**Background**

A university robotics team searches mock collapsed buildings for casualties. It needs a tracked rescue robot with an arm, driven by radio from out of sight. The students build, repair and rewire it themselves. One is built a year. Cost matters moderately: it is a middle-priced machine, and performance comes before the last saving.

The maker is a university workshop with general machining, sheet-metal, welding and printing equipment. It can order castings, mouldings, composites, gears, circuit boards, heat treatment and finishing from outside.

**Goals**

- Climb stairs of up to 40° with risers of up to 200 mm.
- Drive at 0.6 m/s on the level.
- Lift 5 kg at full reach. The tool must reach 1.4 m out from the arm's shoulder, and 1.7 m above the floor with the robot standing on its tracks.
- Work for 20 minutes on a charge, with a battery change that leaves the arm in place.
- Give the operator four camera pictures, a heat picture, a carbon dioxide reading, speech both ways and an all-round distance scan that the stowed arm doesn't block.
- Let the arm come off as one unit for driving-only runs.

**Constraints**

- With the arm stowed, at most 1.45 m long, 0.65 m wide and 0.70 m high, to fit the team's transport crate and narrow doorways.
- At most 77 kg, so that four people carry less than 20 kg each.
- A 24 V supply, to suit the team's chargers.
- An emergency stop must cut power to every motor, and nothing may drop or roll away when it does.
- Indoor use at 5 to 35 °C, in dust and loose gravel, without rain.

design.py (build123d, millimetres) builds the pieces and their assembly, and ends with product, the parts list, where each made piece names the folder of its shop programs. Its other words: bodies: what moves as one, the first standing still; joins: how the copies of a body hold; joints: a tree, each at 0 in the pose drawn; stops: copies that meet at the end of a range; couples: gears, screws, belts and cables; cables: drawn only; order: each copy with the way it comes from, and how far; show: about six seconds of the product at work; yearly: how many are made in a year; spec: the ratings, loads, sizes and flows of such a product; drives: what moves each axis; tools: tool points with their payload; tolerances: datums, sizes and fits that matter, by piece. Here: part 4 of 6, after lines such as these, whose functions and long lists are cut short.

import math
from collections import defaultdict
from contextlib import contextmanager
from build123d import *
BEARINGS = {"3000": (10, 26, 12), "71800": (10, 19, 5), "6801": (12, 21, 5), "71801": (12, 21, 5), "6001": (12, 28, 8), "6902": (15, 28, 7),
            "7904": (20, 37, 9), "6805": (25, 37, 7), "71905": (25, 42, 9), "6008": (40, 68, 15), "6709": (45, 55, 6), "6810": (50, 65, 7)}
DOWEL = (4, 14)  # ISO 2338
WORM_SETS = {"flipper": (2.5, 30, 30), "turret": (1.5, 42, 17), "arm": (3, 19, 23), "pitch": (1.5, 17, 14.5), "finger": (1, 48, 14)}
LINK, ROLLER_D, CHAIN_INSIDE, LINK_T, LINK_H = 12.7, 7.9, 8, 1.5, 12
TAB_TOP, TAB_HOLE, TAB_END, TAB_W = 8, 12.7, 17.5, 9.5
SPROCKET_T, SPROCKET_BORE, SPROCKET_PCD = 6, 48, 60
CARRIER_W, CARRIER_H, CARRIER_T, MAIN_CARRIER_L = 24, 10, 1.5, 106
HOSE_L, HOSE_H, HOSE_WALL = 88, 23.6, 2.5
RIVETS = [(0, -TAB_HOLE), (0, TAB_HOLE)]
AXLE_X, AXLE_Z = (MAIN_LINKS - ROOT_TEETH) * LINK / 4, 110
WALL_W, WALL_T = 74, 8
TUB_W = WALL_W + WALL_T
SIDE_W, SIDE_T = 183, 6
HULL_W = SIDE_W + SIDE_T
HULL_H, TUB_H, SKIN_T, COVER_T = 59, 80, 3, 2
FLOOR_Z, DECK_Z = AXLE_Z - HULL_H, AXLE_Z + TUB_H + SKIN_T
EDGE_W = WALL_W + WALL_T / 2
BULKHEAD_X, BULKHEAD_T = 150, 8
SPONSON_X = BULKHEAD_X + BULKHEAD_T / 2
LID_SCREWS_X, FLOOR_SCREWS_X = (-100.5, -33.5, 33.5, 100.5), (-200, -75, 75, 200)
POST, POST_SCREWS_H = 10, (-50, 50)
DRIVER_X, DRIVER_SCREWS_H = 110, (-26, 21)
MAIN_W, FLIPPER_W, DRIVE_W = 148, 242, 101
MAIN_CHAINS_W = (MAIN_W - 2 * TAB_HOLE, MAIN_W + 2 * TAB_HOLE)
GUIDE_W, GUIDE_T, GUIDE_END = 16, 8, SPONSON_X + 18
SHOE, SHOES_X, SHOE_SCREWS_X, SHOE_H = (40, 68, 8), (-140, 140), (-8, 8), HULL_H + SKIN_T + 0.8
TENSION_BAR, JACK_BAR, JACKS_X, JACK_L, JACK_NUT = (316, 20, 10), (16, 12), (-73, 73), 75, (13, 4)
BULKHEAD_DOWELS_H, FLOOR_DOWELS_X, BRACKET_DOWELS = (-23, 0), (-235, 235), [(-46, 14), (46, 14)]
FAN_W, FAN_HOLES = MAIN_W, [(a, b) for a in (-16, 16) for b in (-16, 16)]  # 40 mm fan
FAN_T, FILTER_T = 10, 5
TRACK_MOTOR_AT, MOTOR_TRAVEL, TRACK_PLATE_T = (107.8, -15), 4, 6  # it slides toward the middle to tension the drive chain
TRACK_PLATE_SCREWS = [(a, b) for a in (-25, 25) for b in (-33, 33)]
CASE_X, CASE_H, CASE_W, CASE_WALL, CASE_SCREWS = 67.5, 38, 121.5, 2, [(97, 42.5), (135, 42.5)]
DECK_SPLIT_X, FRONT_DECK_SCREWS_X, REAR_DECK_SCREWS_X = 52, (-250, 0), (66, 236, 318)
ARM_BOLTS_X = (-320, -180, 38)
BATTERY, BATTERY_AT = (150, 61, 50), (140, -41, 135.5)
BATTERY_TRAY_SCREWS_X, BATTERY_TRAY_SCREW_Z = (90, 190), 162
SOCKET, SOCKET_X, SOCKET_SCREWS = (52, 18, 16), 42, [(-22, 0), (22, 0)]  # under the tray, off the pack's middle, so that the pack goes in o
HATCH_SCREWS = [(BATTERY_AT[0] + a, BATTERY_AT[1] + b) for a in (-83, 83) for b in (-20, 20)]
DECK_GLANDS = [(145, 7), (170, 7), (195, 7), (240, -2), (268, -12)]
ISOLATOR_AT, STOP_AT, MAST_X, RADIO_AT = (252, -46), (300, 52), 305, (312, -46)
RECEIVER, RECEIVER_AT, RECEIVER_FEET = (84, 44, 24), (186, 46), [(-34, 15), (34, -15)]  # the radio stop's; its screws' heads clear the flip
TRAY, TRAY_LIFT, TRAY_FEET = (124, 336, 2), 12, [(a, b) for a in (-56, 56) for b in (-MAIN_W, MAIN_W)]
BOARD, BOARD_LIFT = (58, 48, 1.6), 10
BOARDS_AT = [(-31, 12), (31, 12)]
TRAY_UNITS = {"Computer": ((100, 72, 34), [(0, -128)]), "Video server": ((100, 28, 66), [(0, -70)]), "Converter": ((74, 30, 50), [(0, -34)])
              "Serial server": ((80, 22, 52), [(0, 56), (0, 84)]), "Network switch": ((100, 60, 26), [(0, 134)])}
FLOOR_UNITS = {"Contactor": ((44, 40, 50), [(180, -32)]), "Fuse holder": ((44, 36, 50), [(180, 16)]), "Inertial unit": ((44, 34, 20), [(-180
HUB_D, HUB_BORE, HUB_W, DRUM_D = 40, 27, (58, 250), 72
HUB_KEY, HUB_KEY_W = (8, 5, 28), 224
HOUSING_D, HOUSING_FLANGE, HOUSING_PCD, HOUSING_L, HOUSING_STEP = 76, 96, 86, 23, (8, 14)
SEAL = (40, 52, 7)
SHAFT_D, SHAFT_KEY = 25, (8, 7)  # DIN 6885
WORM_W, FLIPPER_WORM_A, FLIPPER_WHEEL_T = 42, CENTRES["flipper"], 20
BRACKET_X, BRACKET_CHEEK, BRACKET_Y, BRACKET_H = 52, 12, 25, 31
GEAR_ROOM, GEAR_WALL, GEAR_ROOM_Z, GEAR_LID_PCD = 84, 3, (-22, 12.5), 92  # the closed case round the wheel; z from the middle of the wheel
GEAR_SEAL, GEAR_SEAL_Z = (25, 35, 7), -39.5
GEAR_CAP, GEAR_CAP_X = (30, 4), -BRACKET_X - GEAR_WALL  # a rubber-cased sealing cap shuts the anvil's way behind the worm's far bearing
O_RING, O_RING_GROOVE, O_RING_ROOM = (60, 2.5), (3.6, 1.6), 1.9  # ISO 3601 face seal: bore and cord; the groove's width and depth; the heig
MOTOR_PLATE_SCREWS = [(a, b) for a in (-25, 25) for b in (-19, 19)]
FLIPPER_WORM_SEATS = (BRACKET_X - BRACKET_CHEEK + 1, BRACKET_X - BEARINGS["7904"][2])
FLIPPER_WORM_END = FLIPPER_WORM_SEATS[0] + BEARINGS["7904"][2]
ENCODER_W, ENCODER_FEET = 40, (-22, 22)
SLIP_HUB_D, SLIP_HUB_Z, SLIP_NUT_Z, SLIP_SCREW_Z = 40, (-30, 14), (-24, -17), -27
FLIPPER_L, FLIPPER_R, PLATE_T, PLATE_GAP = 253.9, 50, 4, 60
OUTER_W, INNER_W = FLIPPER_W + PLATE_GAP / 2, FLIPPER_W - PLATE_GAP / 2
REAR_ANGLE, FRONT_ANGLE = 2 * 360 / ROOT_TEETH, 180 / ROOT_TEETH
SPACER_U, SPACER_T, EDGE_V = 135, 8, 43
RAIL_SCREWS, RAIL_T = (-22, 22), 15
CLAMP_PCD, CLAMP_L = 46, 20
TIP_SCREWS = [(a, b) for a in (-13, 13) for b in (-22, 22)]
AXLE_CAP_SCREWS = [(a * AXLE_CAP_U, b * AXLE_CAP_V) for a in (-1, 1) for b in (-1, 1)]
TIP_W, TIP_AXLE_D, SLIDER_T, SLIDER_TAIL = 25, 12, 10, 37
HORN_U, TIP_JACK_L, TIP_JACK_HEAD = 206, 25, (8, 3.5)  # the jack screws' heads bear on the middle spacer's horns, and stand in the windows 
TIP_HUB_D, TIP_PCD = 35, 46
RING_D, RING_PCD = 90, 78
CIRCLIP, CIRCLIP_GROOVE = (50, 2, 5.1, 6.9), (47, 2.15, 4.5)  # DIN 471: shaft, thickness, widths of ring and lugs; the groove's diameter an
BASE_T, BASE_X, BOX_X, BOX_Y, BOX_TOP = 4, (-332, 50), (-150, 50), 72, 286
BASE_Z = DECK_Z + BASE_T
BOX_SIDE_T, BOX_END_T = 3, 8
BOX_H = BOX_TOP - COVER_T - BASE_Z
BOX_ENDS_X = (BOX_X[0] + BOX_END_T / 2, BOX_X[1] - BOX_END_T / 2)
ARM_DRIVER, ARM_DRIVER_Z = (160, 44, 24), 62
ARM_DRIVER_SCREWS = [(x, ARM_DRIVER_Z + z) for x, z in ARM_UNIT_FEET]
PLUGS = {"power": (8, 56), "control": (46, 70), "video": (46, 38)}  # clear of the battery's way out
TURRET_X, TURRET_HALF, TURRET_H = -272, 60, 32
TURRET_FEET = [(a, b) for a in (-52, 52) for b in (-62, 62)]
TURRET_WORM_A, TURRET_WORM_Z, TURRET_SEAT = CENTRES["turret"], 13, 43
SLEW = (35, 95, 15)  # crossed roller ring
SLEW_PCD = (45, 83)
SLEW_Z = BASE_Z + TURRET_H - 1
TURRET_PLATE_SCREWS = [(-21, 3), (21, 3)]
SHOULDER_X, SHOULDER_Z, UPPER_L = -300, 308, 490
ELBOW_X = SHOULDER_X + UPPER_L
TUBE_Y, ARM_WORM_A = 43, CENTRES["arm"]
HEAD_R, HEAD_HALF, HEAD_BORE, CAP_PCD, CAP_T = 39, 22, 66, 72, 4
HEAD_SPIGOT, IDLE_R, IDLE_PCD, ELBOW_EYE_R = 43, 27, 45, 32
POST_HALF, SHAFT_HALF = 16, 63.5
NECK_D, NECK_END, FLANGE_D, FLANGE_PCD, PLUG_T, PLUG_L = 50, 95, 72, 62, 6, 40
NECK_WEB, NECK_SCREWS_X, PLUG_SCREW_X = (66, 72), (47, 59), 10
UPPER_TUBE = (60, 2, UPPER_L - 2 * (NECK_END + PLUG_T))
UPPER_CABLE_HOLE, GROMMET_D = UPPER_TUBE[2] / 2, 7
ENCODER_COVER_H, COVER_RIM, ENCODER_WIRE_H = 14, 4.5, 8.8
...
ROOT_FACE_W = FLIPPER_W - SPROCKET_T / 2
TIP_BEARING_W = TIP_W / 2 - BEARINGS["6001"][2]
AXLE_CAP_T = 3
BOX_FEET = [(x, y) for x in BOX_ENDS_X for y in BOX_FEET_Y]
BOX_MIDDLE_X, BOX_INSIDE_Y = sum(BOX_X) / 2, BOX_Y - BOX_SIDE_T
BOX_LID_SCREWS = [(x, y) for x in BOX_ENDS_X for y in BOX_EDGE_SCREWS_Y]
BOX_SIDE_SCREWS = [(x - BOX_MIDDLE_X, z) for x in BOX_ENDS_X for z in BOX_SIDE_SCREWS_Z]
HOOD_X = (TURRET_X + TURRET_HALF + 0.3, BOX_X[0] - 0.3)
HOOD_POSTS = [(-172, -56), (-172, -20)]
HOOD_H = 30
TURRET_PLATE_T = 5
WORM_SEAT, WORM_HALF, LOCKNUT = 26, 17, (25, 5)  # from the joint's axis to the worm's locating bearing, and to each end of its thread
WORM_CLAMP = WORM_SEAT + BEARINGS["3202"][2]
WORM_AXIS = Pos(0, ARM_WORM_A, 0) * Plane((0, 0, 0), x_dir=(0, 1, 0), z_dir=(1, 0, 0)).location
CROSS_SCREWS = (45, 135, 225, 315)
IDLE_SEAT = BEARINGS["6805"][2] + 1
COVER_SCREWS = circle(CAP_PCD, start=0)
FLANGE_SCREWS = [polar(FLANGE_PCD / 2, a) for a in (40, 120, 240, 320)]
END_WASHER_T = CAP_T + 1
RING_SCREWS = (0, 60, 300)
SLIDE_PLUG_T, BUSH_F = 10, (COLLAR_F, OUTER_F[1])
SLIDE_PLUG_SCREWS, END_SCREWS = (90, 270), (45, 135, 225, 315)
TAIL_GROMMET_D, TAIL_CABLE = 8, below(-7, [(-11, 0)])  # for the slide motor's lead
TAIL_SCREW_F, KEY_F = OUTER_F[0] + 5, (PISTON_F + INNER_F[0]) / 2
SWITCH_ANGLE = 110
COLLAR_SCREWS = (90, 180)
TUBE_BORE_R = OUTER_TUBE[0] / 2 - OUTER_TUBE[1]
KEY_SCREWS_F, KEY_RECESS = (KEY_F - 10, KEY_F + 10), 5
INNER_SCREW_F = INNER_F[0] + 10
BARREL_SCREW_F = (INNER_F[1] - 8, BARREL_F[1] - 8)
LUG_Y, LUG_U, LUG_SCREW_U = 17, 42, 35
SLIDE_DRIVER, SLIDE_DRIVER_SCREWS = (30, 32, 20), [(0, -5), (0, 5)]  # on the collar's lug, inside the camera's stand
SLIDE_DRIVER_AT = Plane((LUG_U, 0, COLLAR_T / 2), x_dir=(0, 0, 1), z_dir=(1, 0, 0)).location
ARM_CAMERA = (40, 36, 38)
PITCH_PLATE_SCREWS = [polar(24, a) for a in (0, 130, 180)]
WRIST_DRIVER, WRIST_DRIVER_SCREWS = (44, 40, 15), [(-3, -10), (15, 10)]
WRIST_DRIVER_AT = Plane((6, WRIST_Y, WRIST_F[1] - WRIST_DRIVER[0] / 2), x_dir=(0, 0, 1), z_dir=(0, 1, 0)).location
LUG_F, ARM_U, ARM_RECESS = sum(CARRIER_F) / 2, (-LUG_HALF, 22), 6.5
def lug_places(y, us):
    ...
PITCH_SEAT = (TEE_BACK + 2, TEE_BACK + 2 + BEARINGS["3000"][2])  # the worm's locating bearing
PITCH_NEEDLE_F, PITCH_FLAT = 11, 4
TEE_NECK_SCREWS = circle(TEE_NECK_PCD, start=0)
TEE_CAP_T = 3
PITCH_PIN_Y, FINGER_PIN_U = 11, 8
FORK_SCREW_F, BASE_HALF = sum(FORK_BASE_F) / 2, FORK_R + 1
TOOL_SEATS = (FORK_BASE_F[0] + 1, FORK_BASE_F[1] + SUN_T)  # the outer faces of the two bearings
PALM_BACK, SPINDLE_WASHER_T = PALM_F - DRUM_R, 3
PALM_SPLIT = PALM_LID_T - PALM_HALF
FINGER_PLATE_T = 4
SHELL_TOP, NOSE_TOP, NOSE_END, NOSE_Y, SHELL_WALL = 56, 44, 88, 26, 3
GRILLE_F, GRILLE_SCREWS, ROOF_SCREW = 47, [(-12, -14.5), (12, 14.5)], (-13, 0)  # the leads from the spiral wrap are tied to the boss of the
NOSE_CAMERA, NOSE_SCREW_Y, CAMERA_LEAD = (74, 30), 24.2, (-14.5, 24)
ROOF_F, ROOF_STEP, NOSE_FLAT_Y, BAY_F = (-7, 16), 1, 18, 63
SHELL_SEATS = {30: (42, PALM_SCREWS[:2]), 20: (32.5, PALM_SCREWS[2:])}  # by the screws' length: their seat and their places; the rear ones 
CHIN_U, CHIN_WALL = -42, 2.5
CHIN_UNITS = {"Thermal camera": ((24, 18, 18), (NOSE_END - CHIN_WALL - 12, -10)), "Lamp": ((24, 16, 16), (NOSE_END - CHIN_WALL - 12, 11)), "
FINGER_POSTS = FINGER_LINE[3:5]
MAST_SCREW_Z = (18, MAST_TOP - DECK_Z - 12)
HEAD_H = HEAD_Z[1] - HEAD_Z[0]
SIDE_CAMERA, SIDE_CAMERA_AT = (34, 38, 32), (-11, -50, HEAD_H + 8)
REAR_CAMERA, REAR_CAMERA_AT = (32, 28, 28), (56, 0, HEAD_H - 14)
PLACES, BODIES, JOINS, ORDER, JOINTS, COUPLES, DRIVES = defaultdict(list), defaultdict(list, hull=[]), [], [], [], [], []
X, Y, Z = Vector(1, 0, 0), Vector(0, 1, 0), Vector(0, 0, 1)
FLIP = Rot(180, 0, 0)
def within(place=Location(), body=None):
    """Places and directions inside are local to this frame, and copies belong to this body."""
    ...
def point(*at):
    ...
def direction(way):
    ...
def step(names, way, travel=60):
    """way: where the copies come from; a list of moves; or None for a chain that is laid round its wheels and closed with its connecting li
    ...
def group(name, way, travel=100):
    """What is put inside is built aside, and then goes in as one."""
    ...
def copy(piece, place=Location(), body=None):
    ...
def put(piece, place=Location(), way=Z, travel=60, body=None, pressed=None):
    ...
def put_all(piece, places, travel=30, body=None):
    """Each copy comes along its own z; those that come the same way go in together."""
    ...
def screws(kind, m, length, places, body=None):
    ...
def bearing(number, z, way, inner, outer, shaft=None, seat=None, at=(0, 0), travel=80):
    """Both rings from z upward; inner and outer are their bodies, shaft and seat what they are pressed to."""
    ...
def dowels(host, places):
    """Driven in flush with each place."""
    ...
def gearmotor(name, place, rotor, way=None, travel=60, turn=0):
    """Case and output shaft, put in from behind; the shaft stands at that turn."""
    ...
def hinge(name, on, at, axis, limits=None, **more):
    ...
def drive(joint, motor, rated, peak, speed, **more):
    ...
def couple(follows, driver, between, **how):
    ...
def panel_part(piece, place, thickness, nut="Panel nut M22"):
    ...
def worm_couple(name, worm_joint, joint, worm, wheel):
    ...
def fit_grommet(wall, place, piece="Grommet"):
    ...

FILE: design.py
def cleats(carrier_piece, pins, *chains):
    """Carriers, hoses and clamp strips, riveted to the open chain on the bench: the heads lie on an anvil bar in the hose, and the tails are rolled over under the tabs."""
    links = link_places(pins, 0)
    put_all(carrier_piece, [link * Pos(0, 0, TAB_TOP) for link in links])
    hoses = [copy("Hose cleat", link * Pos(0, 0, TAB_TOP + CARRIER_T)) for link in links]
    step(hoses, Z, HOSE_L + 5)
    strips = [copy("Clamp strip", link * Pos(0, 0, TAB_TOP + CARRIER_T + HOSE_WALL)) for link in links]
    step(strips, Z, HOSE_L + 5)
    for link in links:
        rivets = [copy("Rivet", link * Pos(*at, TAB_TOP - LINK_T) * FLIP) for at in RIVETS]
        step(rivets, [Plane(link).z_dir * 9, Z * HOSE_L])
        JOINS.extend([rivet, chains[k % len(chains)], "stake"] for k, rivet in enumerate(rivets))


LEFT = Plane((0, 0, AXLE_Z), x_dir=X, z_dir=-Y).location
SIDES = {"left": LEFT, "right": Rot(0, 0, 180) * LEFT}
ENDS = {("left", 1): "rear", ("left", -1): "front", ("right", 1): "front", ("right", -1): "rear"}
ANGLES = {"rear": REAR_ANGLE, "front": FRONT_ANGLE}
ALONG_X = Plane((0, 0, 0), x_dir=Y, z_dir=X).location
WORM_FRAME = Plane((0, 0, 0), x_dir=Z, z_dir=X).location
NAMED = {}


def hub_body(side, sign):
    return f"{side} track" if sign > 0 else f"{side} idler"


def flipper_turn(side, sign):
    angle = ANGLES[ENDS[side, sign]]
    return Rot(0, 0, angle if sign > 0 else 180 - angle)


def fit_carrier(side, sign, place):
    """A bearing carrier with its 6008 bearing and its lip seal."""
    with within(Pos(sign * AXLE_X, 0, 0) * place):
        with group("bearing carrier", Z):
            housing = put("Bearing carrier")
            bearing("6008", 0, -Z, hub_body(side, sign), "hull", seat=housing)
            put("Lip seal", Pos(0, 0, HOUSING_L - SEAL[2]), pressed=housing)
        screws("Button", 4, 12, above(HOUSING_STEP[1], circle(HOUSING_PCD)))


def build_wall(side):
    end = ENDS[side, -1]
    wall = put(f"{side.title()} wall", Pos(0, 0, WALL_W))
    for sign, bulkhead in ((-1, "Idler bulkhead"), (1, "Bulkhead")):
        put(bulkhead, Plane((sign * BULKHEAD_X, 0, 0), x_dir=Z, z_dir=-X).location)
        fit_carrier(side, sign, Pos(0, 0, HOUSINGS_W[0]) * FLIP)
    put_all("Jack bar", [Pos(x, 0, 0) for x in JACKS_X])
    dowels(wall, below(WALL_W, WALL_DOWELS))
    screws("Sunk", 4, 16, below(WALL_W, BULKHEAD_WALL_SCREWS + JACK_BAR_SCREWS))
    with within(Plane((SPONSON_X, 0, FAN_W), x_dir=Z, z_dir=X).location):
        put("Fan")
        put("Filter", Pos(0, 0, FAN_T))
        screws("Button", 3, 20, above(FAN_T + FILTER_T, FAN_HOLES))
    with within(Plane((-SPONSON_X, 0, FAN_W), x_dir=Z, z_dir=-X).location):
        put("Filter")
        screws("Button", 3, 10, above(FILTER_T, FAN_HOLES))
    with within(Pos(*TRACK_MOTOR_AT, TUB_W)):
        motor = gearmotor("Track motor", Location(), f"{side} motor", turn=MOTOR_PHASE)
        put("Track motor plate")
        screws("Sunk", 5, 16, above(TRACK_PLATE_T, motor_screws("Track motor")))
        screws("Cap", 5, 14, below(-WALL_T, TRACK_PLATE_SCREWS))
        with within(Pos(0, 0, DRIVE_W - TUB_W) * Rot(0, 0, MOTOR_PHASE), f"{side} motor"):
            NAMED[side, "motor sprocket"] = put("Motor sprocket")
            screws("Set", 5, 8, spots(X, [(shaft_flat("Track motor") + 8, 0, 8)]))
        hinge(f"{side} motor", "hull", (0, 0, 0), Z)
        drive(f"{side} track", motor, 30, 75, 575, brake=True)
    if side == "left":
        with group("battery tray", -Z), within(LEFT.inverse() * Pos(*BATTERY_AT)):
            tray = put("Battery tray")
            put("Battery socket", Pos(SOCKET_X, 0, -COVER_T), -Z)
            screws("Sunk", 3, 8, above(0, moved(SOCKET_SCREWS, SOCKET_X)))
        screws("Sunk", 3, 10, below(WALL_W - COVER_T, BATTERY_WALL_SCREWS))
        with within(LEFT.inverse() * Pos(*BATTERY_AT)):
            (x, y, back), z = BATTERY_ROOM, BATTERY_RIM - BATTERY_LINER[1] / 2
            liners = put_all("Battery liner", above(0, [(0, -18), (0, 18)]) + [Pos(0, back, BATTERY_TRAY_SCREW_Z - BATTERY_AT[2]) * Rot(-90, 0, 0), Pos(0, y, z) * Rot(90, 0, 0)])
            liners += put_all("Battery end liner", [Plane((s * x, 0, z), x_dir=Y, z_dir=X * -s).location for s in (-1, 1)])
            JOINS.extend([liner, tray, "glue"] for liner in liners)
    with within(Pos(-AXLE_X, FLIPPER_WORM_A, WORM_W)), group("worm bracket", -Z):
        NAMED[end, "gear case"] = put("Worm bracket")
        put("O-ring", Pos(*WHEEL_AT, CARRIER_END_Z - O_RING_ROOM / 2))
        with within(WORM_FRAME):
            NAMED[end, "far ring"], _ = bearing("7904", -FLIPPER_WORM_END, Z, f"{end} worm", "hull", travel=120)
    dowels(wall, above(TUB_W, BRACKET_WALL_DOWELS))
    screws("Sunk", 5, 16, above(TUB_W, BRACKET_WALL_SCREWS))


def build_flipper_drive(side):
    """The lid is screwed down, and the case is packed with grease through the worm's bore. The worm is screwed in past its wheel and pressed into its far bearing,
    whose inner ring an anvil backs through the case's open end; the cap and the motor follow."""
    end = ENDS[side, -1]
    screws("Button", 3, 8, below(WORM_W + GEAR_ROOM_Z[0] - GEAR_WALL, moved(GEAR_LID_SCREWS, -AXLE_X)))
    with within(Pos(-AXLE_X, FLIPPER_WORM_A, WORM_W) * WORM_FRAME):
        with group("flipper worm", Z, 110):
            worm = put("Flipper worm", body=f"{end} worm", pressed=NAMED[end, "far ring"])
            bearing("7904", FLIPPER_WORM_SEATS[1], Z, f"{end} worm", "hull", worm)
        put("Gear cap", Pos(0, 0, GEAR_CAP_X), -Z, 20, pressed=NAMED[end, "gear case"])
        with within(Pos(0, 0, BRACKET_X + FLIPPER_PLATE_T) * FLIP):
            with group("flipper motor", -Z, 30):
                put("Flipper motor plate")
                motor = gearmotor("Flipper motor", Location(), f"{end} worm")
                screws("Sunk", 4, 12, above(FLIPPER_PLATE_T, motor_screws("Flipper motor")))
            step([copy("Cap screw M4x12", place) for place in below(0, MOTOR_PLATE_SCREWS)], [Z * -205, Y * 100])  # along the motor, from behind its tail
        hinge(f"{end} worm", "hull", (0, 0, 0), Z)
    worm_couple("flipper", f"{end} worm", f"{end} flippers", worm, NAMED[end, "wheel"])
    drive(f"{end} flippers", motor, 190, 210, 26)


def build_hubs(side):
    for sign in (-1, 1):
        with within(Pos(sign * AXLE_X, 0, 0), hub_body(side, sign)):
            with group("track hub", Z, 260):
                NAMED[side, sign, "hub"] = hub = put("Track hub")
                put("Axle bush", Pos(0, 0, HUB_W[1]), pressed=hub)
                put("Axle bush", Pos(0, 0, HUB_W[0]) * FLIP, -Z, pressed=hub)
                outer = put("Track sprocket", Pos(0, 0, DRUM_W[1]), Z, 90)
                screws("Sunk", 5, 16, above(DRUM_W[1] + SPROCKET_T, SPROCKET_SCREWS))
                inner = put("Track sprocket", Pos(0, 0, DRUM_W[0]) * Rot(0, 180, 0), -Z, 90)
                NAMED[side, sign, "sprockets"] = inner, outer
                if sign > 0:
                    put("Drive spacer", Pos(0, 0, DRIVE_W + SPROCKET_T / 2), -Z, 90)
                    NAMED[side, "drive sprocket"] = put("Drive sprocket", Pos(0, 0, DRIVE_W + SPROCKET_T / 2) * Rot(0, 180, 0), -Z, 90)
                    screws("Sunk", 5, 40, below(DRIVE_W - SPROCKET_T / 2, SPROCKET_SCREWS))
                else:
                    screws("Sunk", 5, 16, below(DRUM_W[0] - SPROCKET_T, SPROCKET_SCREWS))
            hinge(hub_body(side, sign), "hull", (0, 0, MAIN_W), Z)
    chain = put("Drive chain", Pos(AXLE_X, 0, DRIVE_W) * Rot(0, 0, DRIVE_ANGLE), None)
    couple(f"{side} motor", f"{side} track", [NAMED[side, "motor sprocket"], NAMED[side, "drive sprocket"]], belt=chain)
    put("Chain case")
    screws("Button", 3, 10, above(TUB_W + 3, CASE_SCREWS))


def build_flipper_shaft(side):
    """The shaft whose worm hangs on this side's wall; both come in from the right."""
    end = ENDS[side, -1]
    with within(Pos(-AXLE_X, 0, 0), f"{end} flippers"):
        with group("flipper shaft", -Z if side == "left" else Z, 400):
            with within(flipper_turn(side, -1)):
                NAMED[end, "shaft"] = shaft = put("Flipper shaft")
                put("Key 8x7x36", Pos(SHAFT_D / 2 - 4, 0, WHEEL_KEY_W), X, 20, pressed=shaft)
                with within(Pos(0, 0, WORM_W)):
                    with group("slip hub", Z, 280):
                        put("Slip hub")
                        NAMED[end, "wheel"] = put("Flipper worm wheel", way=-Z)
                        put("Slip hub nut", way=-Z)
                    screws("Set", 4, 6, around(SHAFT_D / 2 - 0.02 + 6, SLIP_SCREW_Z, [90]))
            with within(Pos(0, 0, WORM_W), "hull"), group("gear lid", -Z, 300):
                lid = put("Gear lid")
                put("Gear seal", Pos(0, 0, GEAR_SEAL_Z), -Z, pressed=lid)
            rotor = copy("Shaft encoder rotor", Pos(0, 0, -ENCODER_W))
            step([rotor, copy("Shaft encoder", Pos(0, 0, -ENCODER_W), "hull")], -Z, 260)
            screws("Set", 4, 6, around(SHAFT_D / 2 - 0.02 + 6, -ENCODER_W + 13, [90]))
        screws("Button", 4, 12, spots(-Y, [(x, -HULL_H - SKIN_T, -ENCODER_W) for x in ENCODER_FEET]), "hull")
        hinge(f"{end} flippers", "hull", (0, 0, 0), -Z, [-180, 180])


def fit_units(units, z, plate_t):
    for name, (size, places) in units.items():
        for at in places:
            put(name, Pos(*at, z))
            screws("Button", 3, 8, below(z - plate_t, moved(unit_screws(size), *at)))


def build_electronics():
    tray_z = FLOOR_Z + TRAY_LIFT
    put_all("Tray standoff", above(FLOOR_Z, TRAY_FEET))
    screws("Button", 3, 6, below(FLOOR_Z - SKIN_T, TRAY_FEET))
    with group("board tray", [Z * 5, Y * -380]):
        put("Board tray", Pos(0, 0, tray_z))
        fit_units(TRAY_UNITS, tray_z + TRAY[2], TRAY[2])
        put_all("Board standoff", above(tray_z + TRAY[2], BOARD_SCREWS))
        screws("Button", 3, 6, below(tray_z, BOARD_SCREWS))
        put_all("Controller board", [Pos(*at, tray_z + TRAY[2] + BOARD_LIFT) for at in BOARDS_AT])
        screws("Button", 3, 6, above(tray_z + TRAY[2] + BOARD_LIFT + BOARD[2], BOARD_SCREWS))
    screws("Button", 3, 6, above(tray_z + TRAY[2], TRAY_FEET))


def build_sponson(side):
    with group("side plate", Z, 120):
        plate = put("Side plate", Pos(0, 0, SIDE_W))
        for sign in (-1, 1):
            fit_carrier(side, sign, Pos(0, 0, HOUSINGS_W[1]))
            put("Motor driver", Pos(sign * DRIVER_X, 0, SIDE_W) * Rot(0, 180, 0), -Z)
            screws("Sunk", 4, 12, above(HULL_W, [(sign * DRIVER_X, h) for h in DRIVER_SCREWS_H]))
        put("Sponson post", Pos(0, 0, SIDE_W), -Z)
        screws("Sunk", 4, 16, above(HULL_W, [(0, h) for h in POST_SCREWS_H]))
    dowels(plate, above(HULL_W, SIDE_DOWELS))
    screws("Sunk", 4, 16, above(HULL_W, BULKHEAD_SIDE_SCREWS + JACK_BAR_SCREWS))
    skin = HULL_H + SKIN_T
    put("Sponson lid", Plane((0, HULL_H, 0), x_dir=X, z_dir=Y).location, Y)
    screws("Sunk", 4, 12, spots(Y, [(x, skin, w) for x, w in GUIDE_SCREWS]))
    for up in (Y, -Y):
        screws("Button", 3, 10, spots(up, [(x, up.Y * skin, w) for x, w in RIM_SCREWS]))
    put_all("Chain guide", [Plane((0, -skin, w), x_dir=X, z_dir=-Y).location for w in MAIN_CHAINS_W])
    screws("Sunk", 4, 20, spots(-Y, [(x, -skin - GUIDE_T, w) for x, w in GUIDE_SCREWS]))
    with within(Plane((0, 0, MAIN_W), x_dir=X, z_dir=Y).location):
        build_tensioner(skin)


def build_tensioner(lid):
    """A spanner reaches each stud from the side, under the track: its upper nut is locked to it and turns it, and the lower one jams it on the lid."""
    bar, studs = SHOE_H + SHOE[2], [(x, 0) for x in JACKS_X]
    put_all("Jack stud", above(bar + TENSION_BAR[2] - 1, studs), JACK_L)
    for z in (lid, bar - JACK_NUT[1]):
        put_all("Thin nut M8", above(z, studs))
    with group("tension bar", Z):
        put("Tension bar", Pos(0, 0, bar))
        for x in SHOES_X:
            put("Tension shoe", Pos(x, 0, SHOE_H), -Z)
        screws("Sunk", 4, 16, below(SHOE_H, TENSION_SCREWS))


def build_main_track(side):
    with within(Pos(-AXLE_X, 0, MAIN_W)), group("main track", None):
        chains = put("Main chain", Pos(0, 0, -2 * TAB_HOLE), None), put("Main chain", Pos(0, 0, 2 * TAB_HOLE) * FLIP, None)
        cleats("Main carrier", MAIN_PINS, *chains)
    for chain, idler, driver in zip(chains, NAMED[side, -1, "sprockets"], NAMED[side, 1, "sprockets"]):
        couple(f"{side} idler", f"{side} track", [idler, driver], belt=chain)


def build_flipper_tip(body, wheel_body):
    with group("flipper tip", X, 150):
        hub = put("Tip hub", Pos(0, 0, FLIPPER_W), body=wheel_body)
        wheel = put("Tip wheel", Pos(0, 0, ROOT_FACE_W), body=wheel_body)
        screws("Sunk", 4, 12, above(ROOT_FACE_W + SPROCKET_T, circle(TIP_PCD)), wheel_body)
        ring, _ = bearing("6001", FLIPPER_W - TIP_W / 2, -Z, body, wheel_body, seat=hub)
        axle = put("Tip axle", Pos(0, 0, FLIPPER_W), pressed=ring)
        bearing("6001", FLIPPER_W + TIP_BEARING_W, Z, body, wheel_body, axle, hub)
        for turn in (Location(), FLIP):
            with within(Pos(0, 0, FLIPPER_W) * turn):
                put("Tip spacer", Pos(0, 0, TIP_W / 2))
                with group("tip slider", Z):
                    put("Tip slider", Pos(0, 0, PLATE_GAP / 2 - SLIDER_T))
                    w = (PLATE_GAP - SLIDER_T) / 2
                    with group("jack screw", -X):
                        put_all("Jack screw", spots(-X, [(HORN_U + TIP_JACK_HEAD[1] - FLIPPER_L, 0, w)]))
                        put_all("Nut M5", spots(X, [(-SLIDER_TAIL - 4.7, 0, w)]))
    hinge(wheel_body, body, (0, 0, FLIPPER_W), Z)
    return wheel


def build_flipper(side, sign):
    end, hub = ENDS[side, sign], hub_body(side, sign)
    body, turn = f"{end} flippers", flipper_turn(side, sign)
    with within(Pos(sign * AXLE_X, 0, 0), body):
        put("Key 8x5x28", Pos(HUB_D / 2 - 3, 0, HUB_KEY_W), X, 20, hub, NAMED[side, sign, "hub"])
        with within(turn):
            put("Key 8x7x20", Pos(SHAFT_D / 2 - 4, 0, END_KEY_W), X, 20, pressed=NAMED[end, "shaft"])
            with group("flipper", Z, 110):
                put("Inner plate", Pos(0, 0, INNER_W) * FLIP)
                with group("root ring", Z):
                    ring = put("Root ring", Pos(0, 0, INNER_W))
                    inner_ring, _ = bearing("6810", INNER_W, -Z, hub, body, seat=ring)
                    with within(turn.inverse(), hub):
                        with group("root sprocket", Z):
                            flange = put("Root flange", pressed=inner_ring)
                            with within(Pos(0, 0, ROOT_FACE_W) * Rot(0, 0, 90 * (end == "front"))):
                                sprocket = put("Track sprocket")
                                screws("Sunk", 5, 14, above(SPROCKET_T, SPROCKET_SCREWS))
                        JOINS.append([put("Circlip", Pos(0, 0, INNER_W - CIRCLIP[1]), -Z, 20), flange, "snap"])
                screws("Sunk", 4, 12, below(INNER_W - PLATE_T, circle(RING_PCD)))
                put("Middle spacer", Plane((SPACER_U, 0, FLIPPER_W), x_dir=X, z_dir=Y).location)
                for out in (Y, -Y):
                    with within(Plane((SPACER_U, out.Y * EDGE_V, FLIPPER_W), x_dir=X, z_dir=out).location), group("edge spacer", Z):
                        put("Edge spacer")
                        put("Flipper guide", Pos(0, 0, SPACER_T / 2) * Rot(90, 0, 0))
                        screws("Cap", 4, 20, above(SPACER_T / 2 + 11, [(u, 0) for u in RAIL_SCREWS]))
                screws("Sunk", 4, 12, below(INNER_W - PLATE_T, SPACER_SCREWS))
                with within(Pos(FLIPPER_L, 0, 0)):
                    wheel = build_flipper_tip(body, f"{end} {side} tip")
                with group("outer plate", Z):
                    put("Outer plate", Pos(0, 0, OUTER_W))
                    put("Flipper hub", Pos(0, 0, OUTER_W), -Z)
                    screws("Sunk", 5, 12, above(OUTER_W + PLATE_T, circle(CLAMP_PCD, start=0)))
                screws("Sunk", 4, 12, above(OUTER_W + PLATE_T, SPACER_SCREWS))
                for face in (Location(), FLIP):
                    with within(Pos(FLIPPER_L, 0, FLIPPER_W) * face * Pos(0, 0, PLATE_GAP / 2 + PLATE_T)):
                        put("Axle cap")
                        screws("Sunk", 3, 12, above(AXLE_CAP_T, AXLE_CAP_SCREWS))
                        screws("Button", 6, 16, above(AXLE_CAP_T, [(0, 0)]))
                        screws("Button", 5, 12, above(0, TIP_SCREWS))
                with within(Pos(0, 0, FLIPPER_W)), group("flipper track", None):
                    chain = put("Flipper chain", way=None)
                    cleats("Flipper carrier", FLIPPER_PINS, chain)
            put("Shaft cap", Pos(0, 0, OUTER_W + PLATE_T))
            screws("Button", 8, 20, above(OUTER_W + PLATE_T + AXLE_CAP_T, [(0, 0)]))
    couple(f"{end} {side} tip", hub, [wheel, sprocket], belt=chain)


def build_mast():
    with within(Pos(MAST_X, 0, 0)):
        put("Mast foot")
        screws("Button", 4, 10, below(-SKIN_T, circle(MAST_FOOT_PCD)))
        put("Mast")
        screws("Button", 3, 6, around(MAST[0] / 2 + 3.05, MAST_SCREW_Z[0], (90, 270)))
        with within(Pos(0, 0, HEAD_Z[0] - DECK_Z)), group("sensor head", Z):
            put("Sensor head")
            put("Scanner", Pos(0, 0, HEAD_H))
            screws("Cap", 3, 12, below(HEAD_H - 6, SCANNER_SCREWS))
            x, y, z = SIDE_CAMERA_AT
            put("Side camera", Pos(x, y, z) * Rot(0, 0, -90), -Y)
            screws("Cap", 3, 12, below(z - 6, [(x, y + b) for b, _ in unit_screws(SIDE_CAMERA)]))
            put("Rear camera", Pos(*REAR_CAMERA_AT), X)
            screws("Button", 3, 10, below(REAR_CAMERA_AT[2] - 4, moved(unit_screws(REAR_CAMERA), REAR_CAMERA_AT[0])))
        screws("Cap", 3, 8, around(17.5, MAST_SCREW_Z[1], (90, 270)))


def build_deck():
    for turn in (Location(), Rot(0, 0, 180)):
        with within(turn * LEFT):
            put("End cover", way=X)
            for at, way in nose_places(lift=COVER_T):
                screws("Button", 4, 10, spots(way, [(*at, -EDGE_W), (*at, EDGE_W)]))
    with within(Pos(0, 0, DECK_Z)):
        put("Front deck", Pos(0, 0, -SKIN_T))
        with group("rear deck", Z):
            fit_grommet(put("Rear deck", Pos(0, 0, -SKIN_T)), Pos(MAST_X, 0, -SKIN_T) * FLIP, "Mast grommet")
            build_mast()
            put("Access point", Pos(*RADIO_AT, 0), -Y)
            screws("Button", 3, 8, below(-SKIN_T, RADIO_SCREWS))
            put("Stop receiver", Pos(*RECEIVER_AT, 0))
            screws("Button", 3, 8, below(-SKIN_T, RECEIVER_SCREWS))
            with within(Pos(*STOP_AT, 0)), group("stop button", Y):
                put("Stop box")
                panel_part("Stop button", Pos(0, 0, STOP_BOX_H), 3)
            screws("Tapping", 2.9, 9.5, below(-SKIN_T, STOP_SCREWS))
            panel_part("Isolator", Pos(*ISOLATOR_AT, 0), SKIN_T)
            for at in DECK_GLANDS:
                panel_part("Gland", Pos(*at, 0), SKIN_T, "Panel nut M16")
        screws("Sunk", 4, 10, above(0, along_edges(FRONT_DECK_SCREWS_X + REAR_DECK_SCREWS_X)))
        put("Battery", Pos(*BATTERY_AT[:2], BATTERY_AT[2] + BATTERY_LINER[2] - DECK_Z), Z, 70)
        with group("battery hatch", Z, 30):
            hatch = put("Battery hatch")
            JOINS.append([put("Battery pad", Pos(*BATTERY_AT[:2], -BATTERY_PAD_T), -Z), hatch, "glue"])
        screws("Button", 3, 6, above(COVER_T, HATCH_SCREWS))


def build_turret():
    """In the frame of the turret's axis, on the arm's base plate. The worm slides in with both of its bearings, which are pressed on at the bench;
    the wheel rises beside it from below and is pushed into mesh, and the post's tenon drops into the wheel."""
    ring_z = SLEW_Z - BASE_Z
    put("Turret housing")
    with within(Pos(0, 0, ring_z)):
        step([copy("Slewing ring inner", body="turret"), copy("Slewing ring outer")], Z)
        screws("Sunk", 4, 20, below(-7, circle(SLEW_PCD[1], 8, 22.5)))
    with within(Pos(0, TURRET_WORM_A, TURRET_WORM_Z) * ALONG_X):
        with group("turret worm", Z, 130):
            worm = put("Turret worm", body="turret worm")
            for z, way in ((-TURRET_SEAT, -Z), (TURRET_HALF - 5, Z)):
                bearing("71801", z, way, "turret worm", "hull", worm)
        with within(Pos(0, 0, TURRET_HALF + TURRET_PLATE_T) * Rot(0, 180, 0)):
            with group("turret motor", -Z):
                put("Turret motor plate")
                motor = gearmotor("Turret motor", Rot(0, 0, 180), "turret worm")
                screws("Sunk", 3, 10, above(TURRET_PLATE_T, motor_screws("Turret motor")))
            screws("Cap", 4, 12, below(0, TURRET_PLATE_SCREWS))
        hinge("turret worm", "hull", (0, 0, 0), Z)
    with within(Pos(0, 0, ring_z), "turret"):
        wheel = put("Turret worm wheel", way=[Y * -4, Z * -50])
        put("Turret post", Pos(0, 0, SLEW[2]))
        screws("Cap", 4, 35, below(-10, POST_SCREWS))
    hinge("turret", "hull", (0, 0, ring_z), Z, [-180, 180])
    worm_couple("turret", "turret worm", "turret", worm, wheel)
    drive("turret", motor, 50, 65, 40)


def build_arm_base():
    put("Arm base", Pos(0, 0, -BASE_T))
    with within(Pos(TURRET_X, 0, 0)):
        with group("turret housing", Z):
            build_turret()
        screws("Sunk", 5, 16, below(-BASE_T, TURRET_FEET))
    put("Box front", Pos(BOX_ENDS_X[0], 0, 0) * ALONG_X, X, 80)
    with within(Pos(BOX_ENDS_X[1], 0, 0) * ALONG_X), group("box back", Z):
        put("Box back")
        for at in PLUGS.values():
            panel_part("Arm plug", Pos(*at, BOX_END_T / 2), BOX_END_T)
    screws("Sunk", 4, 12, below(-BASE_T, BOX_FEET))
    for turn, fitted in ((Location(), "Arm driver"), (Rot(0, 0, 180), "Arm terminal")):
        with within(Pos(BOX_MIDDLE_X, 0, 0) * turn * Plane.XZ.offset(BOX_INSIDE_Y).location):
            with group("box side", Z):
                put("Box side")
                put(fitted, Pos(0, ARM_DRIVER_Z, 0) * Rot(0, 180, 0), -Z)
                screws("Button", 3, 8, above(BOX_SIDE_T, ARM_DRIVER_SCREWS))
            screws("Button", 3, 8, above(BOX_SIDE_T, BOX_SIDE_SCREWS))
    put("Box lid", Pos(0, 0, BOX_H))
    screws("Button", 3, 8, above(BOX_H + COVER_T, BOX_LID_SCREWS))
    put_all("Hood standoff", above(0, HOOD_POSTS))
    screws("Sunk", 3, 10, below(-BASE_T, HOOD_POSTS))
    put("Motor hood", Pos(sum(HOOD_X) / 2, 0, 0) * ALONG_X)
    screws("Button", 3, 8, above(HOOD_H + COVER_T, HOOD_POSTS))


def fit_neck(motor=None, rotor=None):
    """On a head's spigot, with the gearmotor if the head is driven, and a grommet for the trunk cable if it is not."""
    both = None
    with group("neck", Z, 60):
        neck = put("Neck")
        if motor:
            both = gearmotor(motor, Pos(0, 0, NECK_WEB[1]) * FLIP, rotor)
            screws("Sunk", 4, 14, below(NECK_WEB[0], motor_screws(motor)))
        else:
            fit_grommet(neck, Pos(0, 0, NECK_WEB[1]), "Trunk grommet")
    for x in NECK_SCREWS_X:
        screws("Button", 4, 8, around(NECK_D / 2, x, CROSS_SCREWS))
    return both


def fit_cap(turn, shaft_body):
    with within(turn * Pos(0, 0, HEAD_HALF)):
        with group("bearing cap", Z, 60):
            cap = put("Bearing cap")
            bearing("71905", -10, -Z, shaft_body, "shoulder", seat=cap)
        screws("Sunk", 3, 8, above(CAP_T, circle(CAP_PCD)))


def fit_end_washer(turn, body):
    with within(turn * Pos(0, 0, TUBE_Y + HEAD_HALF - 1), body):
        washer = put("End washer")
        screws("Button", 6, 16, above(END_WASHER_T, [(0, 0)]))
    return washer


def fit_joint_shaft(keyed, body):
    with within(keyed, body), group("joint shaft", Z, 100):
        shaft = put("Joint shaft")
        put("Key 8x7x32", Pos(SHAFT_D / 2 - 4, 0, 0), X, 20, pressed=shaft)


def build_worm_head(joint, rotor, shaft_body, keyed, side):
    """A driven head on one end of a joint's shaft, with the joint's encoder if side is 1. The wheel goes in first, and the worm is screwed in past it."""
    out, outer, inner = Z * side, *(Location(), FLIP)[::side]
    put("Joint spacer", outer * Pos(0, 0, POST_HALF), out, body=shaft_body)
    with within(Pos(0, 0, side * TUBE_Y)):
        with group("worm head", out, 80):
            head = put("Worm head")
            put("Needle bearing BK1210", WORM_AXIS * Pos(0, 0, -HEAD_R), -X, pressed=head)
            fit_cap(inner, shaft_body)
        put("Key 8x7x22", keyed * Pos(SHAFT_D / 2 - 4, 0, 0), [Plane(keyed).x_dir * 5, out * 50], body=shaft_body)  # laid in its N9 seat, and shut in by the wheel
        wheel = put("Arm worm wheel", keyed, out, body=shaft_body)
        fit_cap(outer, shaft_body)
    washer = fit_end_washer(outer, shaft_body)
    if side > 0:
        with within(Pos(0, 0, TUBE_Y + HEAD_HALF + CAP_T)):
            JOINS.append([put("Encoder magnet", body=shaft_body), washer, "glue"])
            with group("encoder", Z):
                cover = put("Encoder cover")
                JOINS.append([put("Joint encoder", Pos(0, 0, ENCODER_COVER_H - 6.5), -Z), cover, "glue"])
            screws("Button", 3, 8, above(COVER_RIM, COVER_SCREWS))
    with within(Pos(0, 0, side * TUBE_Y) * WORM_AXIS):
        with group("arm worm", Z, 120):
            worm = put("Arm worm", body=rotor)
            bearing("3202", WORM_SEAT, Z, rotor, "shoulder", worm)
            put("Locknut", Pos(0, 0, WORM_CLAMP), body=rotor)
        put("Bearing sleeve")
        hinge(rotor, "shoulder", (0, 0, 0), Z)
        motor = fit_neck(f"{joint.title()} motor", rotor)
    worm_couple("arm", rotor, joint, worm, wheel)
    return motor

def build_idle_head():
    put("Idle spacer", FLIP * Pos(0, 0, POST_HALF), -Z, body="elbow")
    with within(Pos(0, 0, -TUBE_Y)):
        with group("idle head", -Z, 80):
            head = put("Idle head")
            put("Conduit fitting", WORM_AXIS * Pos(0, 0, -IDLE_R) * FLIP, -X, pressed=head)
            with within(FLIP * Pos(0, 0, HEAD_HALF)):
                bearing("6805", -IDLE_SEAT, Z, "elbow", "shoulder")
                put("Idle cap")
                screws("Sunk", 3, 8, above(CAP_T, circle(IDLE_PCD, start=30)))
            with within(WORM_AXIS):
                fit_neck()
    fit_end_washer(FLIP, "elbow")


def fit_upper_tube(way):
    """The tube with a plug bonded and screwed into each end."""
    d, _, length = UPPER_TUBE
    with within(Pos(0, 0, TUBE_Y) * WORM_AXIS * Pos(0, 0, NECK_END + PLUG_T)), group("upper tube", way, 160):
        piece = put("Upper tube")
        fit_grommet(piece, around(d / 2, UPPER_CABLE_HOLE, [180])[0])
        for end in (Location(), Pos(0, 0, length) * FLIP):
            with within(end):
                JOINS.append([put("Tube plug", Pos(0, 0, -PLUG_T), -Z), piece, "glue"])
                screws("Button", 4, 6, around(d / 2, PLUG_SCREW_X, CROSS_SCREWS))


def screw_flanges():
    for side in (-1, 1):
        with within(Pos(0, 0, side * TUBE_Y) * WORM_AXIS):
            for place in below(NECK_END - 5, FLANGE_SCREWS):
                put("Cap screw M4x10", place, [Z * -14, X * math.copysign(20, place.position.X), Y * (side * 150)])


SHOULDER = Plane((SHOULDER_X, 0, SHOULDER_Z), x_dir=X, z_dir=-Y).location
ELBOW = Plane((ELBOW_X, 0, SHOULDER_Z), x_dir=-X, z_dir=Y).location
FOREARM = Plane((ELBOW_X, 0, SHOULDER_Z + FOREARM_RISE), x_dir=Z, z_dir=-X).location
WRIST = FOREARM * Pos(0, 0, FOREARM_L)
PALM = Plane((0, 0, PALM_F), x_dir=Z, z_dir=X).location


def build_upper_arm():
    upright = Rot(0, 0, 90)
    with within(SHOULDER, "shoulder"):
        fit_joint_shaft(upright, "turret")
        motor = build_worm_head("shoulder", "left shoulder worm", "turret", upright, 1)
        build_worm_head("shoulder", "right shoulder worm", "turret", upright, -1)
        fit_upper_tube(Z)
        with within(SHOULDER.inverse() * ELBOW):
            fit_upper_tube(-Z)
        screw_flanges()
        hinge("shoulder", "turret", (0, 0, 0), Z, [0, 180])  # past 85 the elbow must be open, or the folded forearm meets the hull's nose
        drive("shoulder", motor, 180, 200, 21, brake=True)  # both motors together: they lie in series, so each worm set carries half
    with within(ELBOW, "shoulder"):
        with group("elbow", -X, 180):
            put("Elbow bracket", ELBOW.inverse() * FOREARM, body="elbow")
            fit_joint_shaft(Location(), "elbow")
            motor = build_worm_head("elbow", "elbow worm", "elbow", Location(), 1)
            build_idle_head()
        screw_flanges()
        hinge("elbow", "shoulder", (0, 0, 0), Z, [0, 180], after={"shoulder": 60})
        drive("elbow", motor, 115, 130, 32, brake=True)


def build_forearm():
    r = OUTER_TUBE[0] / 2
    with group("forearm", Z, 150):
        outer = put("Outer tube")
        with within(body="slide"):
            with group("inner tube", Z, 400):
                piston = put("Piston")
                JOINS.append([*put_all("Slide magnet", around(TUBE_BORE_R - 3.5, MAGNET_F, [SWITCH_ANGLE])), piston, "press"])
                nut = put("Slide nut", Pos(0, 0, PISTON_F), -Z)
                screws("Sunk", 3, 12, below(PISTON_F - 5, circle(30)))
                put("Inner tube")
                screws("Button", 3, 10, around(INNER_TUBE[0] / 2, INNER_SCREW_F, END_SCREWS))
            key = put("Slide key", Plane((-KEY_FLOOR, 0, KEY_F), x_dir=Z, z_dir=-X).location, -X)
            screws("Cap", 3, 8, spots(-X, [(KEY_RECESS - KEY_FLOOR - SLIDE_KEY[2], 0, f) for f in KEY_SCREWS_F]))
        put("Slide bush", pressed=outer)
        with within(Pos(0, 0, SLIDE_MOTOR_F)), group("slide motor", -Z, 420):
            put("Slide plug")
            motor = gearmotor("Slide motor", Location(), "slide screw", travel=320)
            screws("Sunk", 3, 22, above(SLIDE_PLUG_T + 6, motor_screws("Slide motor")))
        screws("Button", 3, 10, around(r, SLIDE_MOTOR_F + SLIDE_PLUG_T / 2 + 7, SLIDE_PLUG_SCREWS))
        JOINS.append([put("Conduit clip", Pos(0, 0, CLIP_F), Z, 360), outer, "clamp"])
        for f in SWITCHES_F:
            with within(Rot(0, 0, SWITCH_ANGLE) * Plane((r, 0, f), x_dir=Z, z_dir=X).location):
                put("Limit switch", travel=20)
                screws("Button", 3, 8, above(SWITCH_T, [(0, 0)]))
        with within(Pos(0, 0, COLLAR_F)):
            with group("collar", Z, 80):
                collar = put("Collar")
                put("Conduit fitting", Pos(*CONDUIT_AT, 0) * FLIP, -Z, pressed=collar)
                with within(SLIDE_DRIVER_AT):
                    put("Slide driver")
                    screws("Cap", 3, 25, above(SLIDE_DRIVER[2], SLIDE_DRIVER_SCREWS))
                with within(Pos(0, 0, COLLAR_T / 2)):
                    with group("arm camera", X):
                        put("Camera stand")
                        put("Arm camera", Plane((CAMERA_U, 0, 0), x_dir=Z, z_dir=X).location, X)
                        screws("Button", 3, 8, spots(-X, [(CAMERA_U - COVER_T, 0, z) for z, _ in unit_screws(ARM_CAMERA)]))
                for out in (Y, -Y):
                    screws("Button", 3, 8, spots(out, [(LUG_SCREW_U, out.Y * (LUG_Y + COVER_T), z) for z in (4, COLLAR_T - 4)]))
            screws("Button", 3, 10, around(RING_R + 1, COLLAR_T / 2, COLLAR_SCREWS))
        with within(Pos(0, 0, FOREARM_L), "slide"):
            build_wrist()
    for f in RING_SCREWS_F:
        screws("Button", 3, 8, around(RING_R, f, RING_SCREWS))
    with within(Pos(0, 0, OUTER_F[0])), group("tail cap", -Z, 20):
        fit_grommet(put("Tail cap"), TAIL_CABLE[0], "Tail grommet")
    screws("Button", 3, 8, around(r, TAIL_SCREW_F, END_SCREWS))
    JOINTS.append({"name": "slide", "type": "slide", "on": "elbow", "moves": "slide", "at": point(0, 0, BUSH_F[0]), "axis": direction(Z), "range": [0, SLIDE]})
    hinge("slide screw", "elbow", (0, 0, SLIDE_MOTOR_F), Z)
    couple("slide screw", "slide", [motor[1], nut], ratio=-360 / SLIDE_LEAD, unit=True)
    drive("slide", motor, 440, 600, 60)
    NAMED["slide stop"] = [key, outer]


def pinned_wheel(shaft_piece, wheel_piece, pin_z):
    shaft = put(shaft_piece)
    wheel = put(wheel_piece)
    put("Cross pin", Pos(-8, 0, pin_z) * ALONG_X, X, 25, pressed=shaft)
    return wheel


def green_screws(places):
    """Countersunk screws in anodised washers."""
    put_all("Green washer", places, 10)
    screws("Sunk", 4, 12, [place * Pos(0, 0, 0.65 * 4) for place in places])


def finger_frame(side):
    return Pos(0, side * DRUM_Y, 0) * Rot(0, 0, side * FINGER_OPEN) * (Location() if side > 0 else FLIP)


FINGERS = {1: "fingers", -1: "second finger"}


def build_gripper():
    palm = put("Palm")
    for side, body in FINGERS.items():
        bearing("6801", -PALM_SPLIT, -Z, body, "tool roll", seat=palm, at=(0, side * DRUM_Y))
    wheels = {}
    for side, body in FINGERS.items():
        with within(Pos(0, side * DRUM_Y, 0) * Rot(0, 0, side * FINGER_OPEN), body), group("finger shaft", -Z):
            wheels[side] = pinned_wheel("Finger shaft", "Finger worm wheel", FINGER_PIN_U)
        hinge(body, "tool roll", (0, side * DRUM_Y, 0), Z * side, [FINGER_SHUT - FINGER_OPEN, FINGER_BACK - FINGER_OPEN] if side > 0 else None)
    with within(WORM_FRAME):
        worm = put("Finger worm", travel=70, body="finger worm")
        for turn in (Location(), FLIP):
            with within(turn):
                bearing("71800", FINGER_WORM_SEAT, Z, "finger worm", "tool roll", worm)
                put("Shim", Pos(0, 0, DRUM_R - SHIM[2]))
        with within(Pos(0, 0, DRUM_R + FINGER_PLATE_T) * FLIP):
            with group("finger motor", -Z):
                put("Finger motor plate")
                motor = gearmotor("Finger motor", Location(), "finger worm")
                screws("Sunk", 3, 10, above(FINGER_PLATE_T, motor_screws("Finger motor")))
            for place in below(0, PALM_FRONT_SCREWS):
                put("Cap screw M3x8", place, [Z * -12, Y * math.copysign(60, place.position.Y)])  # in from the side; the key passes the motor
        hinge("finger worm", "tool roll", (0, 0, 0), Z)
    with within(PALM.inverse()):
        put("Tool spindle", way=-Z)
        screws("Sunk", 3, 8, below(PALM_BACK - 4, PALM_END_SCREWS))
    worm_couple("finger", "finger worm", "fingers", worm, wheels[1])
    couple("second finger", "finger worm", [wheels[-1], worm], ratio=1 / WORM_SETS["finger"][1], unit=True)
    drive("fingers", motor, 31, 34, 12.5)
    with group("palm lid", -Z):
        lid = put("Palm lid")
        for side, body in FINGERS.items():
            bearing("6801", PALM_SPLIT - 5, Z, body, "tool roll", f"Finger shaft-{list(FINGERS).index(side) + 1}", lid, (0, side * DRUM_Y))
    screws("Cap", 3, 12, below(-PALM_HALF, PALM_SCREWS))
    with group("chin", -Z):
        put("Gripper chin")
        fit_units({name: (size, [at]) for name, (size, at) in CHIN_UNITS.items()}, CHIN_U + CHIN_WALL, CHIN_WALL)
    screws("Cap", 3, 10, below(-PALM_HALF - 5, CHIN_SCREWS))
    for side, body in FINGERS.items():
        with within(finger_frame(side), body):
            for turn in (1, -1):
                put("Finger plate", Pos(0, 0, turn * (FINGER_U + FINGER_T / 2) - FINGER_T / 2), Z * turn, 20)
                green_screws(spots(Z * turn, [(0, 0, turn * (FINGER_U + FINGER_T))]))
            for at in FINGER_POSTS:
                put("Finger post", Pos(*at, 0), Y, 30)
            with within(Pos(PAD_U, 0, 0)), group("finger pad", X, 40):
                pad = put("Finger pad")
                JOINS.append([put("Finger tread", way=-Y), pad, "glue"])
            for turn in (1, -1):
                places = spots(Z * turn, [(*at, turn * (FINGER_U + FINGER_T)) for at in FINGER_POSTS])
                put_all("Green washer", places, 10)
                screws("Sunk", 4, 20, [place * Pos(0, 0, 0.65 * 4) for place in places])
                put_all("Pad screw", spots(Z * turn, [(PAD_U + u, 0, turn * (FINGER_U + FINGER_T)) for u in PAD_SCREWS]), 20)
    with group("gripper shell", Z, 70):
        put("Gripper shell")
        with within(Plane((-DRUM_R, 0, TOOL_MOTOR_U), x_dir=Z, z_dir=-X).location):
            NAMED["tool motor"] = motor = gearmotor("Tool motor", Location(), "tool pinion", travel=130)
            screws("Sunk", 3, 8, above(SHELL_WALL, motor_screws("Tool motor")))
            NAMED["tool pinion"] = put("Tool pinion", Pos(0, 0, 4.5), body="tool pinion")
            JOINS.append([NAMED["tool pinion"], motor[1], "glue"])
            hinge("tool pinion", "tool roll", (0, 0, 0), Z)
        put("Grille", Pos(GRILLE_F, 0, NOSE_TOP))
        screws("Tapping", 2.9, 9.5, above(NOSE_TOP + 2, moved(GRILLE_SCREWS, GRILLE_F)) + above(SHELL_TOP - ROOF_STEP, [ROOF_SCREW]))
        put("Nose camera", Pos(NOSE_CAMERA[0], 0, NOSE_CAMERA[1]))
        for out in (Y, -Y):
            screws("Cap", 3, 14, spots(out, [(NOSE_CAMERA[0], out.Y * NOSE_SCREW_Y, NOSE_CAMERA[1] + 5)]))
    for length, (seat, places) in SHELL_SEATS.items():
        screws("Cap", 3, length, above(seat, places))


ALONG_Y = Plane((0, 0, 0), x_dir=X, z_dir=Y).location
ARM_RAISED = {"shoulder": 60, "elbow": 60}  # folded, the wrist lies on the shoulder


def build_tee():
    """The T housing with its worm set, carrier and gear, in the frame of the roll axis; gives the carrier."""
    with within(Pos(-WRIST_DROP, 0, 0)):
        housing = put("Tee housing")
    put("Needle bearing HK0808", Pos(0, 0, PITCH_NEEDLE_F), -Z, pressed=housing)
    with within(Pos(-WRIST_DROP, 0, 0) * ALONG_Y):
        with within(body="wrist pitch"), group("pitch shaft", Z):
            wheel = pinned_wheel("Pitch shaft", "Pitch worm wheel", PITCH_PIN_Y)
        for turn in (Location(), FLIP):
            with within(turn * Pos(0, 0, TEE_HALF)):
                with group("tee cap", Z):
                    cap = put("Tee cap")
                    bearing("6801", -6, -Z, "wrist pitch", "wrist roll", seat=cap)
                screws("Cap", 2.5, 8, above(TEE_CAP_T, circle(TEE_PCD)))
        hinge("wrist pitch", "wrist roll", (0, 0, 0), Z, [-100, 100], after=ARM_RAISED)
    with group("pitch worm", -Z, 70):
        worm = put("Pitch worm", body="pitch worm")
        bearing("3000", PITCH_SEAT[0], -Z, "pitch worm", "wrist roll", worm)
    carrier_copy = put("Tee carrier", way=-Z)
    screws("Sunk", 3, 20, below(CARRIER_F[0], TEE_NECK_SCREWS))
    screws("Button", 3, 6, around(TEE_NECK_R, LUG_F, GREASE_PORTS))
    with within(body="pitch worm"):
        put("Worm spacer", way=-Z)
        NAMED["pitch gear"] = put("Pitch gear", Pos(0, 0, GEAR_F), -Z)
        green_screws(below(GEAR_F, [(0, 0)]))
    hinge("pitch worm", "wrist roll", (0, 0, 0), Z)
    worm_couple("pitch", "pitch worm", "wrist pitch", worm, wheel)
    return carrier_copy


def fit_spindle_washer():
    put("Spindle washer")
    screws("Sunk", 5, 12, above(SPINDLE_WASHER_T, [(0, 0)]))


def build_wrist():
    """The bracket, the pitch motor and the T housing roll as one on the barrel's nose."""
    (back, front), r = WRIST_F, OUTER_TUBE[0] / 2
    with group("wrist", Z, 110):
        with within(Pos(0, 0, -FOREARM_L)):
            fit_grommet(put("Wrist barrel"), around(r, BARREL_CABLE_F, [90])[0])
        drive("wrist roll", gearmotor("Roll motor", Pos(0, 0, ROLL_FACE_F), "wrist roll", travel=100), 19, 21, 60, brake=True)
        screws("Button", 4, 10, around(r, BARREL_SCREW_F[1] - FOREARM_L, END_SCREWS))
        with within(body="wrist roll"):
            with group("wrist bracket", Z, 40):
                bracket = put("Wrist bracket")
                bearing("6709", ROLL_SEAT_F - BEARINGS["6709"][2], -Z, "slide", "wrist roll", seat=bracket)
                put("Roll spacer", Pos(0, 0, back), -Z)
                bearing("6709", back, -Z, "slide", "wrist roll", seat=bracket)
                with within(WRIST_DRIVER_AT):
                    put("Wrist driver")
                    screws("Cap", 3, 20, above(WRIST_DRIVER[2], WRIST_DRIVER_SCREWS))
            with within(Pos(0, 0, front)):
                fit_spindle_washer()
                with group("pitch motor", [Z * 4, Y * -70]):
                    put("Pitch plate")
                    motor = gearmotor("Pitch motor", Pos(0, PITCH_MOTOR_Y, 0), "pitch pinion", turn=90)
                    screws("Sunk", 3, 10, above(PITCH_PLATE_T, moved(motor_screws("Pitch motor"), 0, PITCH_MOTOR_Y)))
                    pinion = put("Pitch pinion", Pos(0, PITCH_MOTOR_Y, GEAR_F - front) * Rot(0, 0, 90), body="pitch pinion")
                    JOINS.append([pinion, motor[1], "glue"])
                    JOINS.extend([put("Cable tie", Pos(0, PITCH_MOTOR_Y, -f), -Z), motor[0], "tie"] for f in TIES_F)
                screws("Sunk", 3, 10, above(PITCH_PLATE_T, PITCH_PLATE_SCREWS))
            with group("tee", Z, 60):
                lug = build_tee()
            dowels(lug, lug_places(LUG_FACE_Y + DOWEL[1] - 5, [0]))
            screws("Cap", 6, 16, lug_places(WRIST_Y - ARM_RECESS, LUG_SCREWS_U))
    screws("Button", 3, 8, around(r, BARREL_SCREW_F[0] - FOREARM_L, END_SCREWS))
    hinge("wrist roll", "slide", (0, 0, back), Z, [-180, 180], after=ARM_RAISED)
    hinge("pitch pinion", "wrist roll", (0, PITCH_MOTOR_Y, GEAR_F), Z)
    couple("pitch pinion", "pitch worm", [pinion, NAMED["pitch gear"]], ratio=-PITCH_TEETH / PITCH_PINION)
    drive("wrist pitch", motor, 20, 22, 60)


def build_fork():
    back, front = TOOL_SEATS
    for out in (Y, -Y):
        put_all("Fork spacer", spots(out, [(0, out.Y * (TEE_HALF - 1), 0)]))
    put("Fork plate", Plane((0, -FORK_Y, 0), x_dir=X, z_dir=-Y).location, -Y)
    with group("hand", Z, 80):
        base = put("Fork base")
        for z, way in ((back, -Z), (front - BEARINGS["6902"][2], Z)):
            bearing("6902", z, way, "tool roll", "wrist pitch", seat=base)
        sun = put("Tool gear", Pos(0, 0, FORK_BASE_F[1]))
        JOINS.append([sun, base, "glue"])
        with within(body="tool roll"):
            with group("gripper", Z, 60), within(PALM):
                build_gripper()
            with within(Pos(0, 0, back) * FLIP):
                fit_spindle_washer()
    put("Fork plate", Plane((0, FORK_Y, 0), x_dir=-X, z_dir=Y).location, Y)
    for out in (Y, -Y):
        screws("Sunk", 4, 12, spots(out, [(u, out.Y * (FORK_Y + FORK_T), FORK_SCREW_F) for u in FORK_SCREWS_U]))
        green_screws(spots(out, [(0, out.Y * (FORK_Y + FORK_T), 0)]))
    hinge("tool roll", "wrist pitch", (0, 0, front), Z, [-180, 180])
    couple("tool pinion", "tool roll", [NAMED["tool pinion"], sun], ratio=-TOOL_TEETH / TOOL_PINION)
    drive("tool roll", NAMED["tool motor"], 5, 8, 90)
    NAMED["tool point"] = point(0, 0, PALM_F + PAD_U)


def build_robot():
    floor = put("Floor", Pos(0, 0, FLOOR_Z - SKIN_T))
    fit_units(FLOOR_UNITS, FLOOR_Z, SKIN_T)
    for side, frame in SIDES.items():
        with within(frame):
            with group("wall", Y if side == "left" else Z, 400):
                build_wall(side)
            dowels(floor, spots(-Y, [(x, -HULL_H - SKIN_T, EDGE_W) for x in FLOOR_DOWELS_X]))
            screws("Button", 4, 12, spots(-Y, [(x, -HULL_H - SKIN_T, EDGE_W) for x in FLOOR_SCREWS_X]))
            build_hubs(side)
        if side == "left":
            for other, other_frame in SIDES.items():
                with within(other_frame):
                    build_flipper_shaft(other)
    build_electronics()
    for side, frame in SIDES.items():
        with within(frame):
            build_flipper_drive(side)
            build_sponson(side)
            build_main_track(side)
    build_deck()
    with group("arm", Z, 200):
        with within(Pos(0, 0, BASE_Z)):
            build_arm_base()
        build_upper_arm()
        with within(FOREARM, "elbow"):
            build_forearm()
        with within(WRIST * Pos(-WRIST_DROP, 0, 0), "wrist pitch"):
            build_fork()
    screws("Cap", 5, 16, above(BASE_Z, along_edges(ARM_BOLTS_X)))
    for side, frame in SIDES.items():
        with within(frame):
            for sign in (-1, 1):
                build_flipper(side, sign)


build_robot()


def copies(name, shape):
    return [place * shape for place in PLACES[name]]


if __name__ == "__main__":
    assembly = Compound(children=[
        *copies("Floor", make_floor()),  # Floor
        *copies("Contactor", make_unit(FLOOR_UNITS["Contactor"][0])),  # Contactor
        *copies("Button screw M3x8", make_screw("Button", 3, 8)),  # Button screw M3x8
        *copies("Fuse holder", make_unit(FLOOR_UNITS["Fuse holder"][0])),  # Fuse holder
        *copies("Inertial unit", make_unit(FLOOR_UNITS["Inertial unit"][0])),  # Inertial unit
        *copies("Left wall", make_left_wall()),  # Left wall
        *copies("Idler bulkhead", make_idler_bulkhead()),  # Idler bulkhead
        *copies("Bearing carrier", make_bearing_carrier()),  # Bearing carrier
        *copies("Bearing 6008 inner", make_ring("6008", "inner")),  # Bearing 6008 inner
        *copies("Bearing 6008 outer", make_ring("6008", "outer")),  # Bearing 6008 outer
        *copies("Lip seal", make_round(SEAL[1] + 0.2, 0, SEAL[2], SEAL[0])),  # Lip seal
        *copies("Button screw M4x12", make_screw("Button", 4, 12)),  # Button screw M4x12
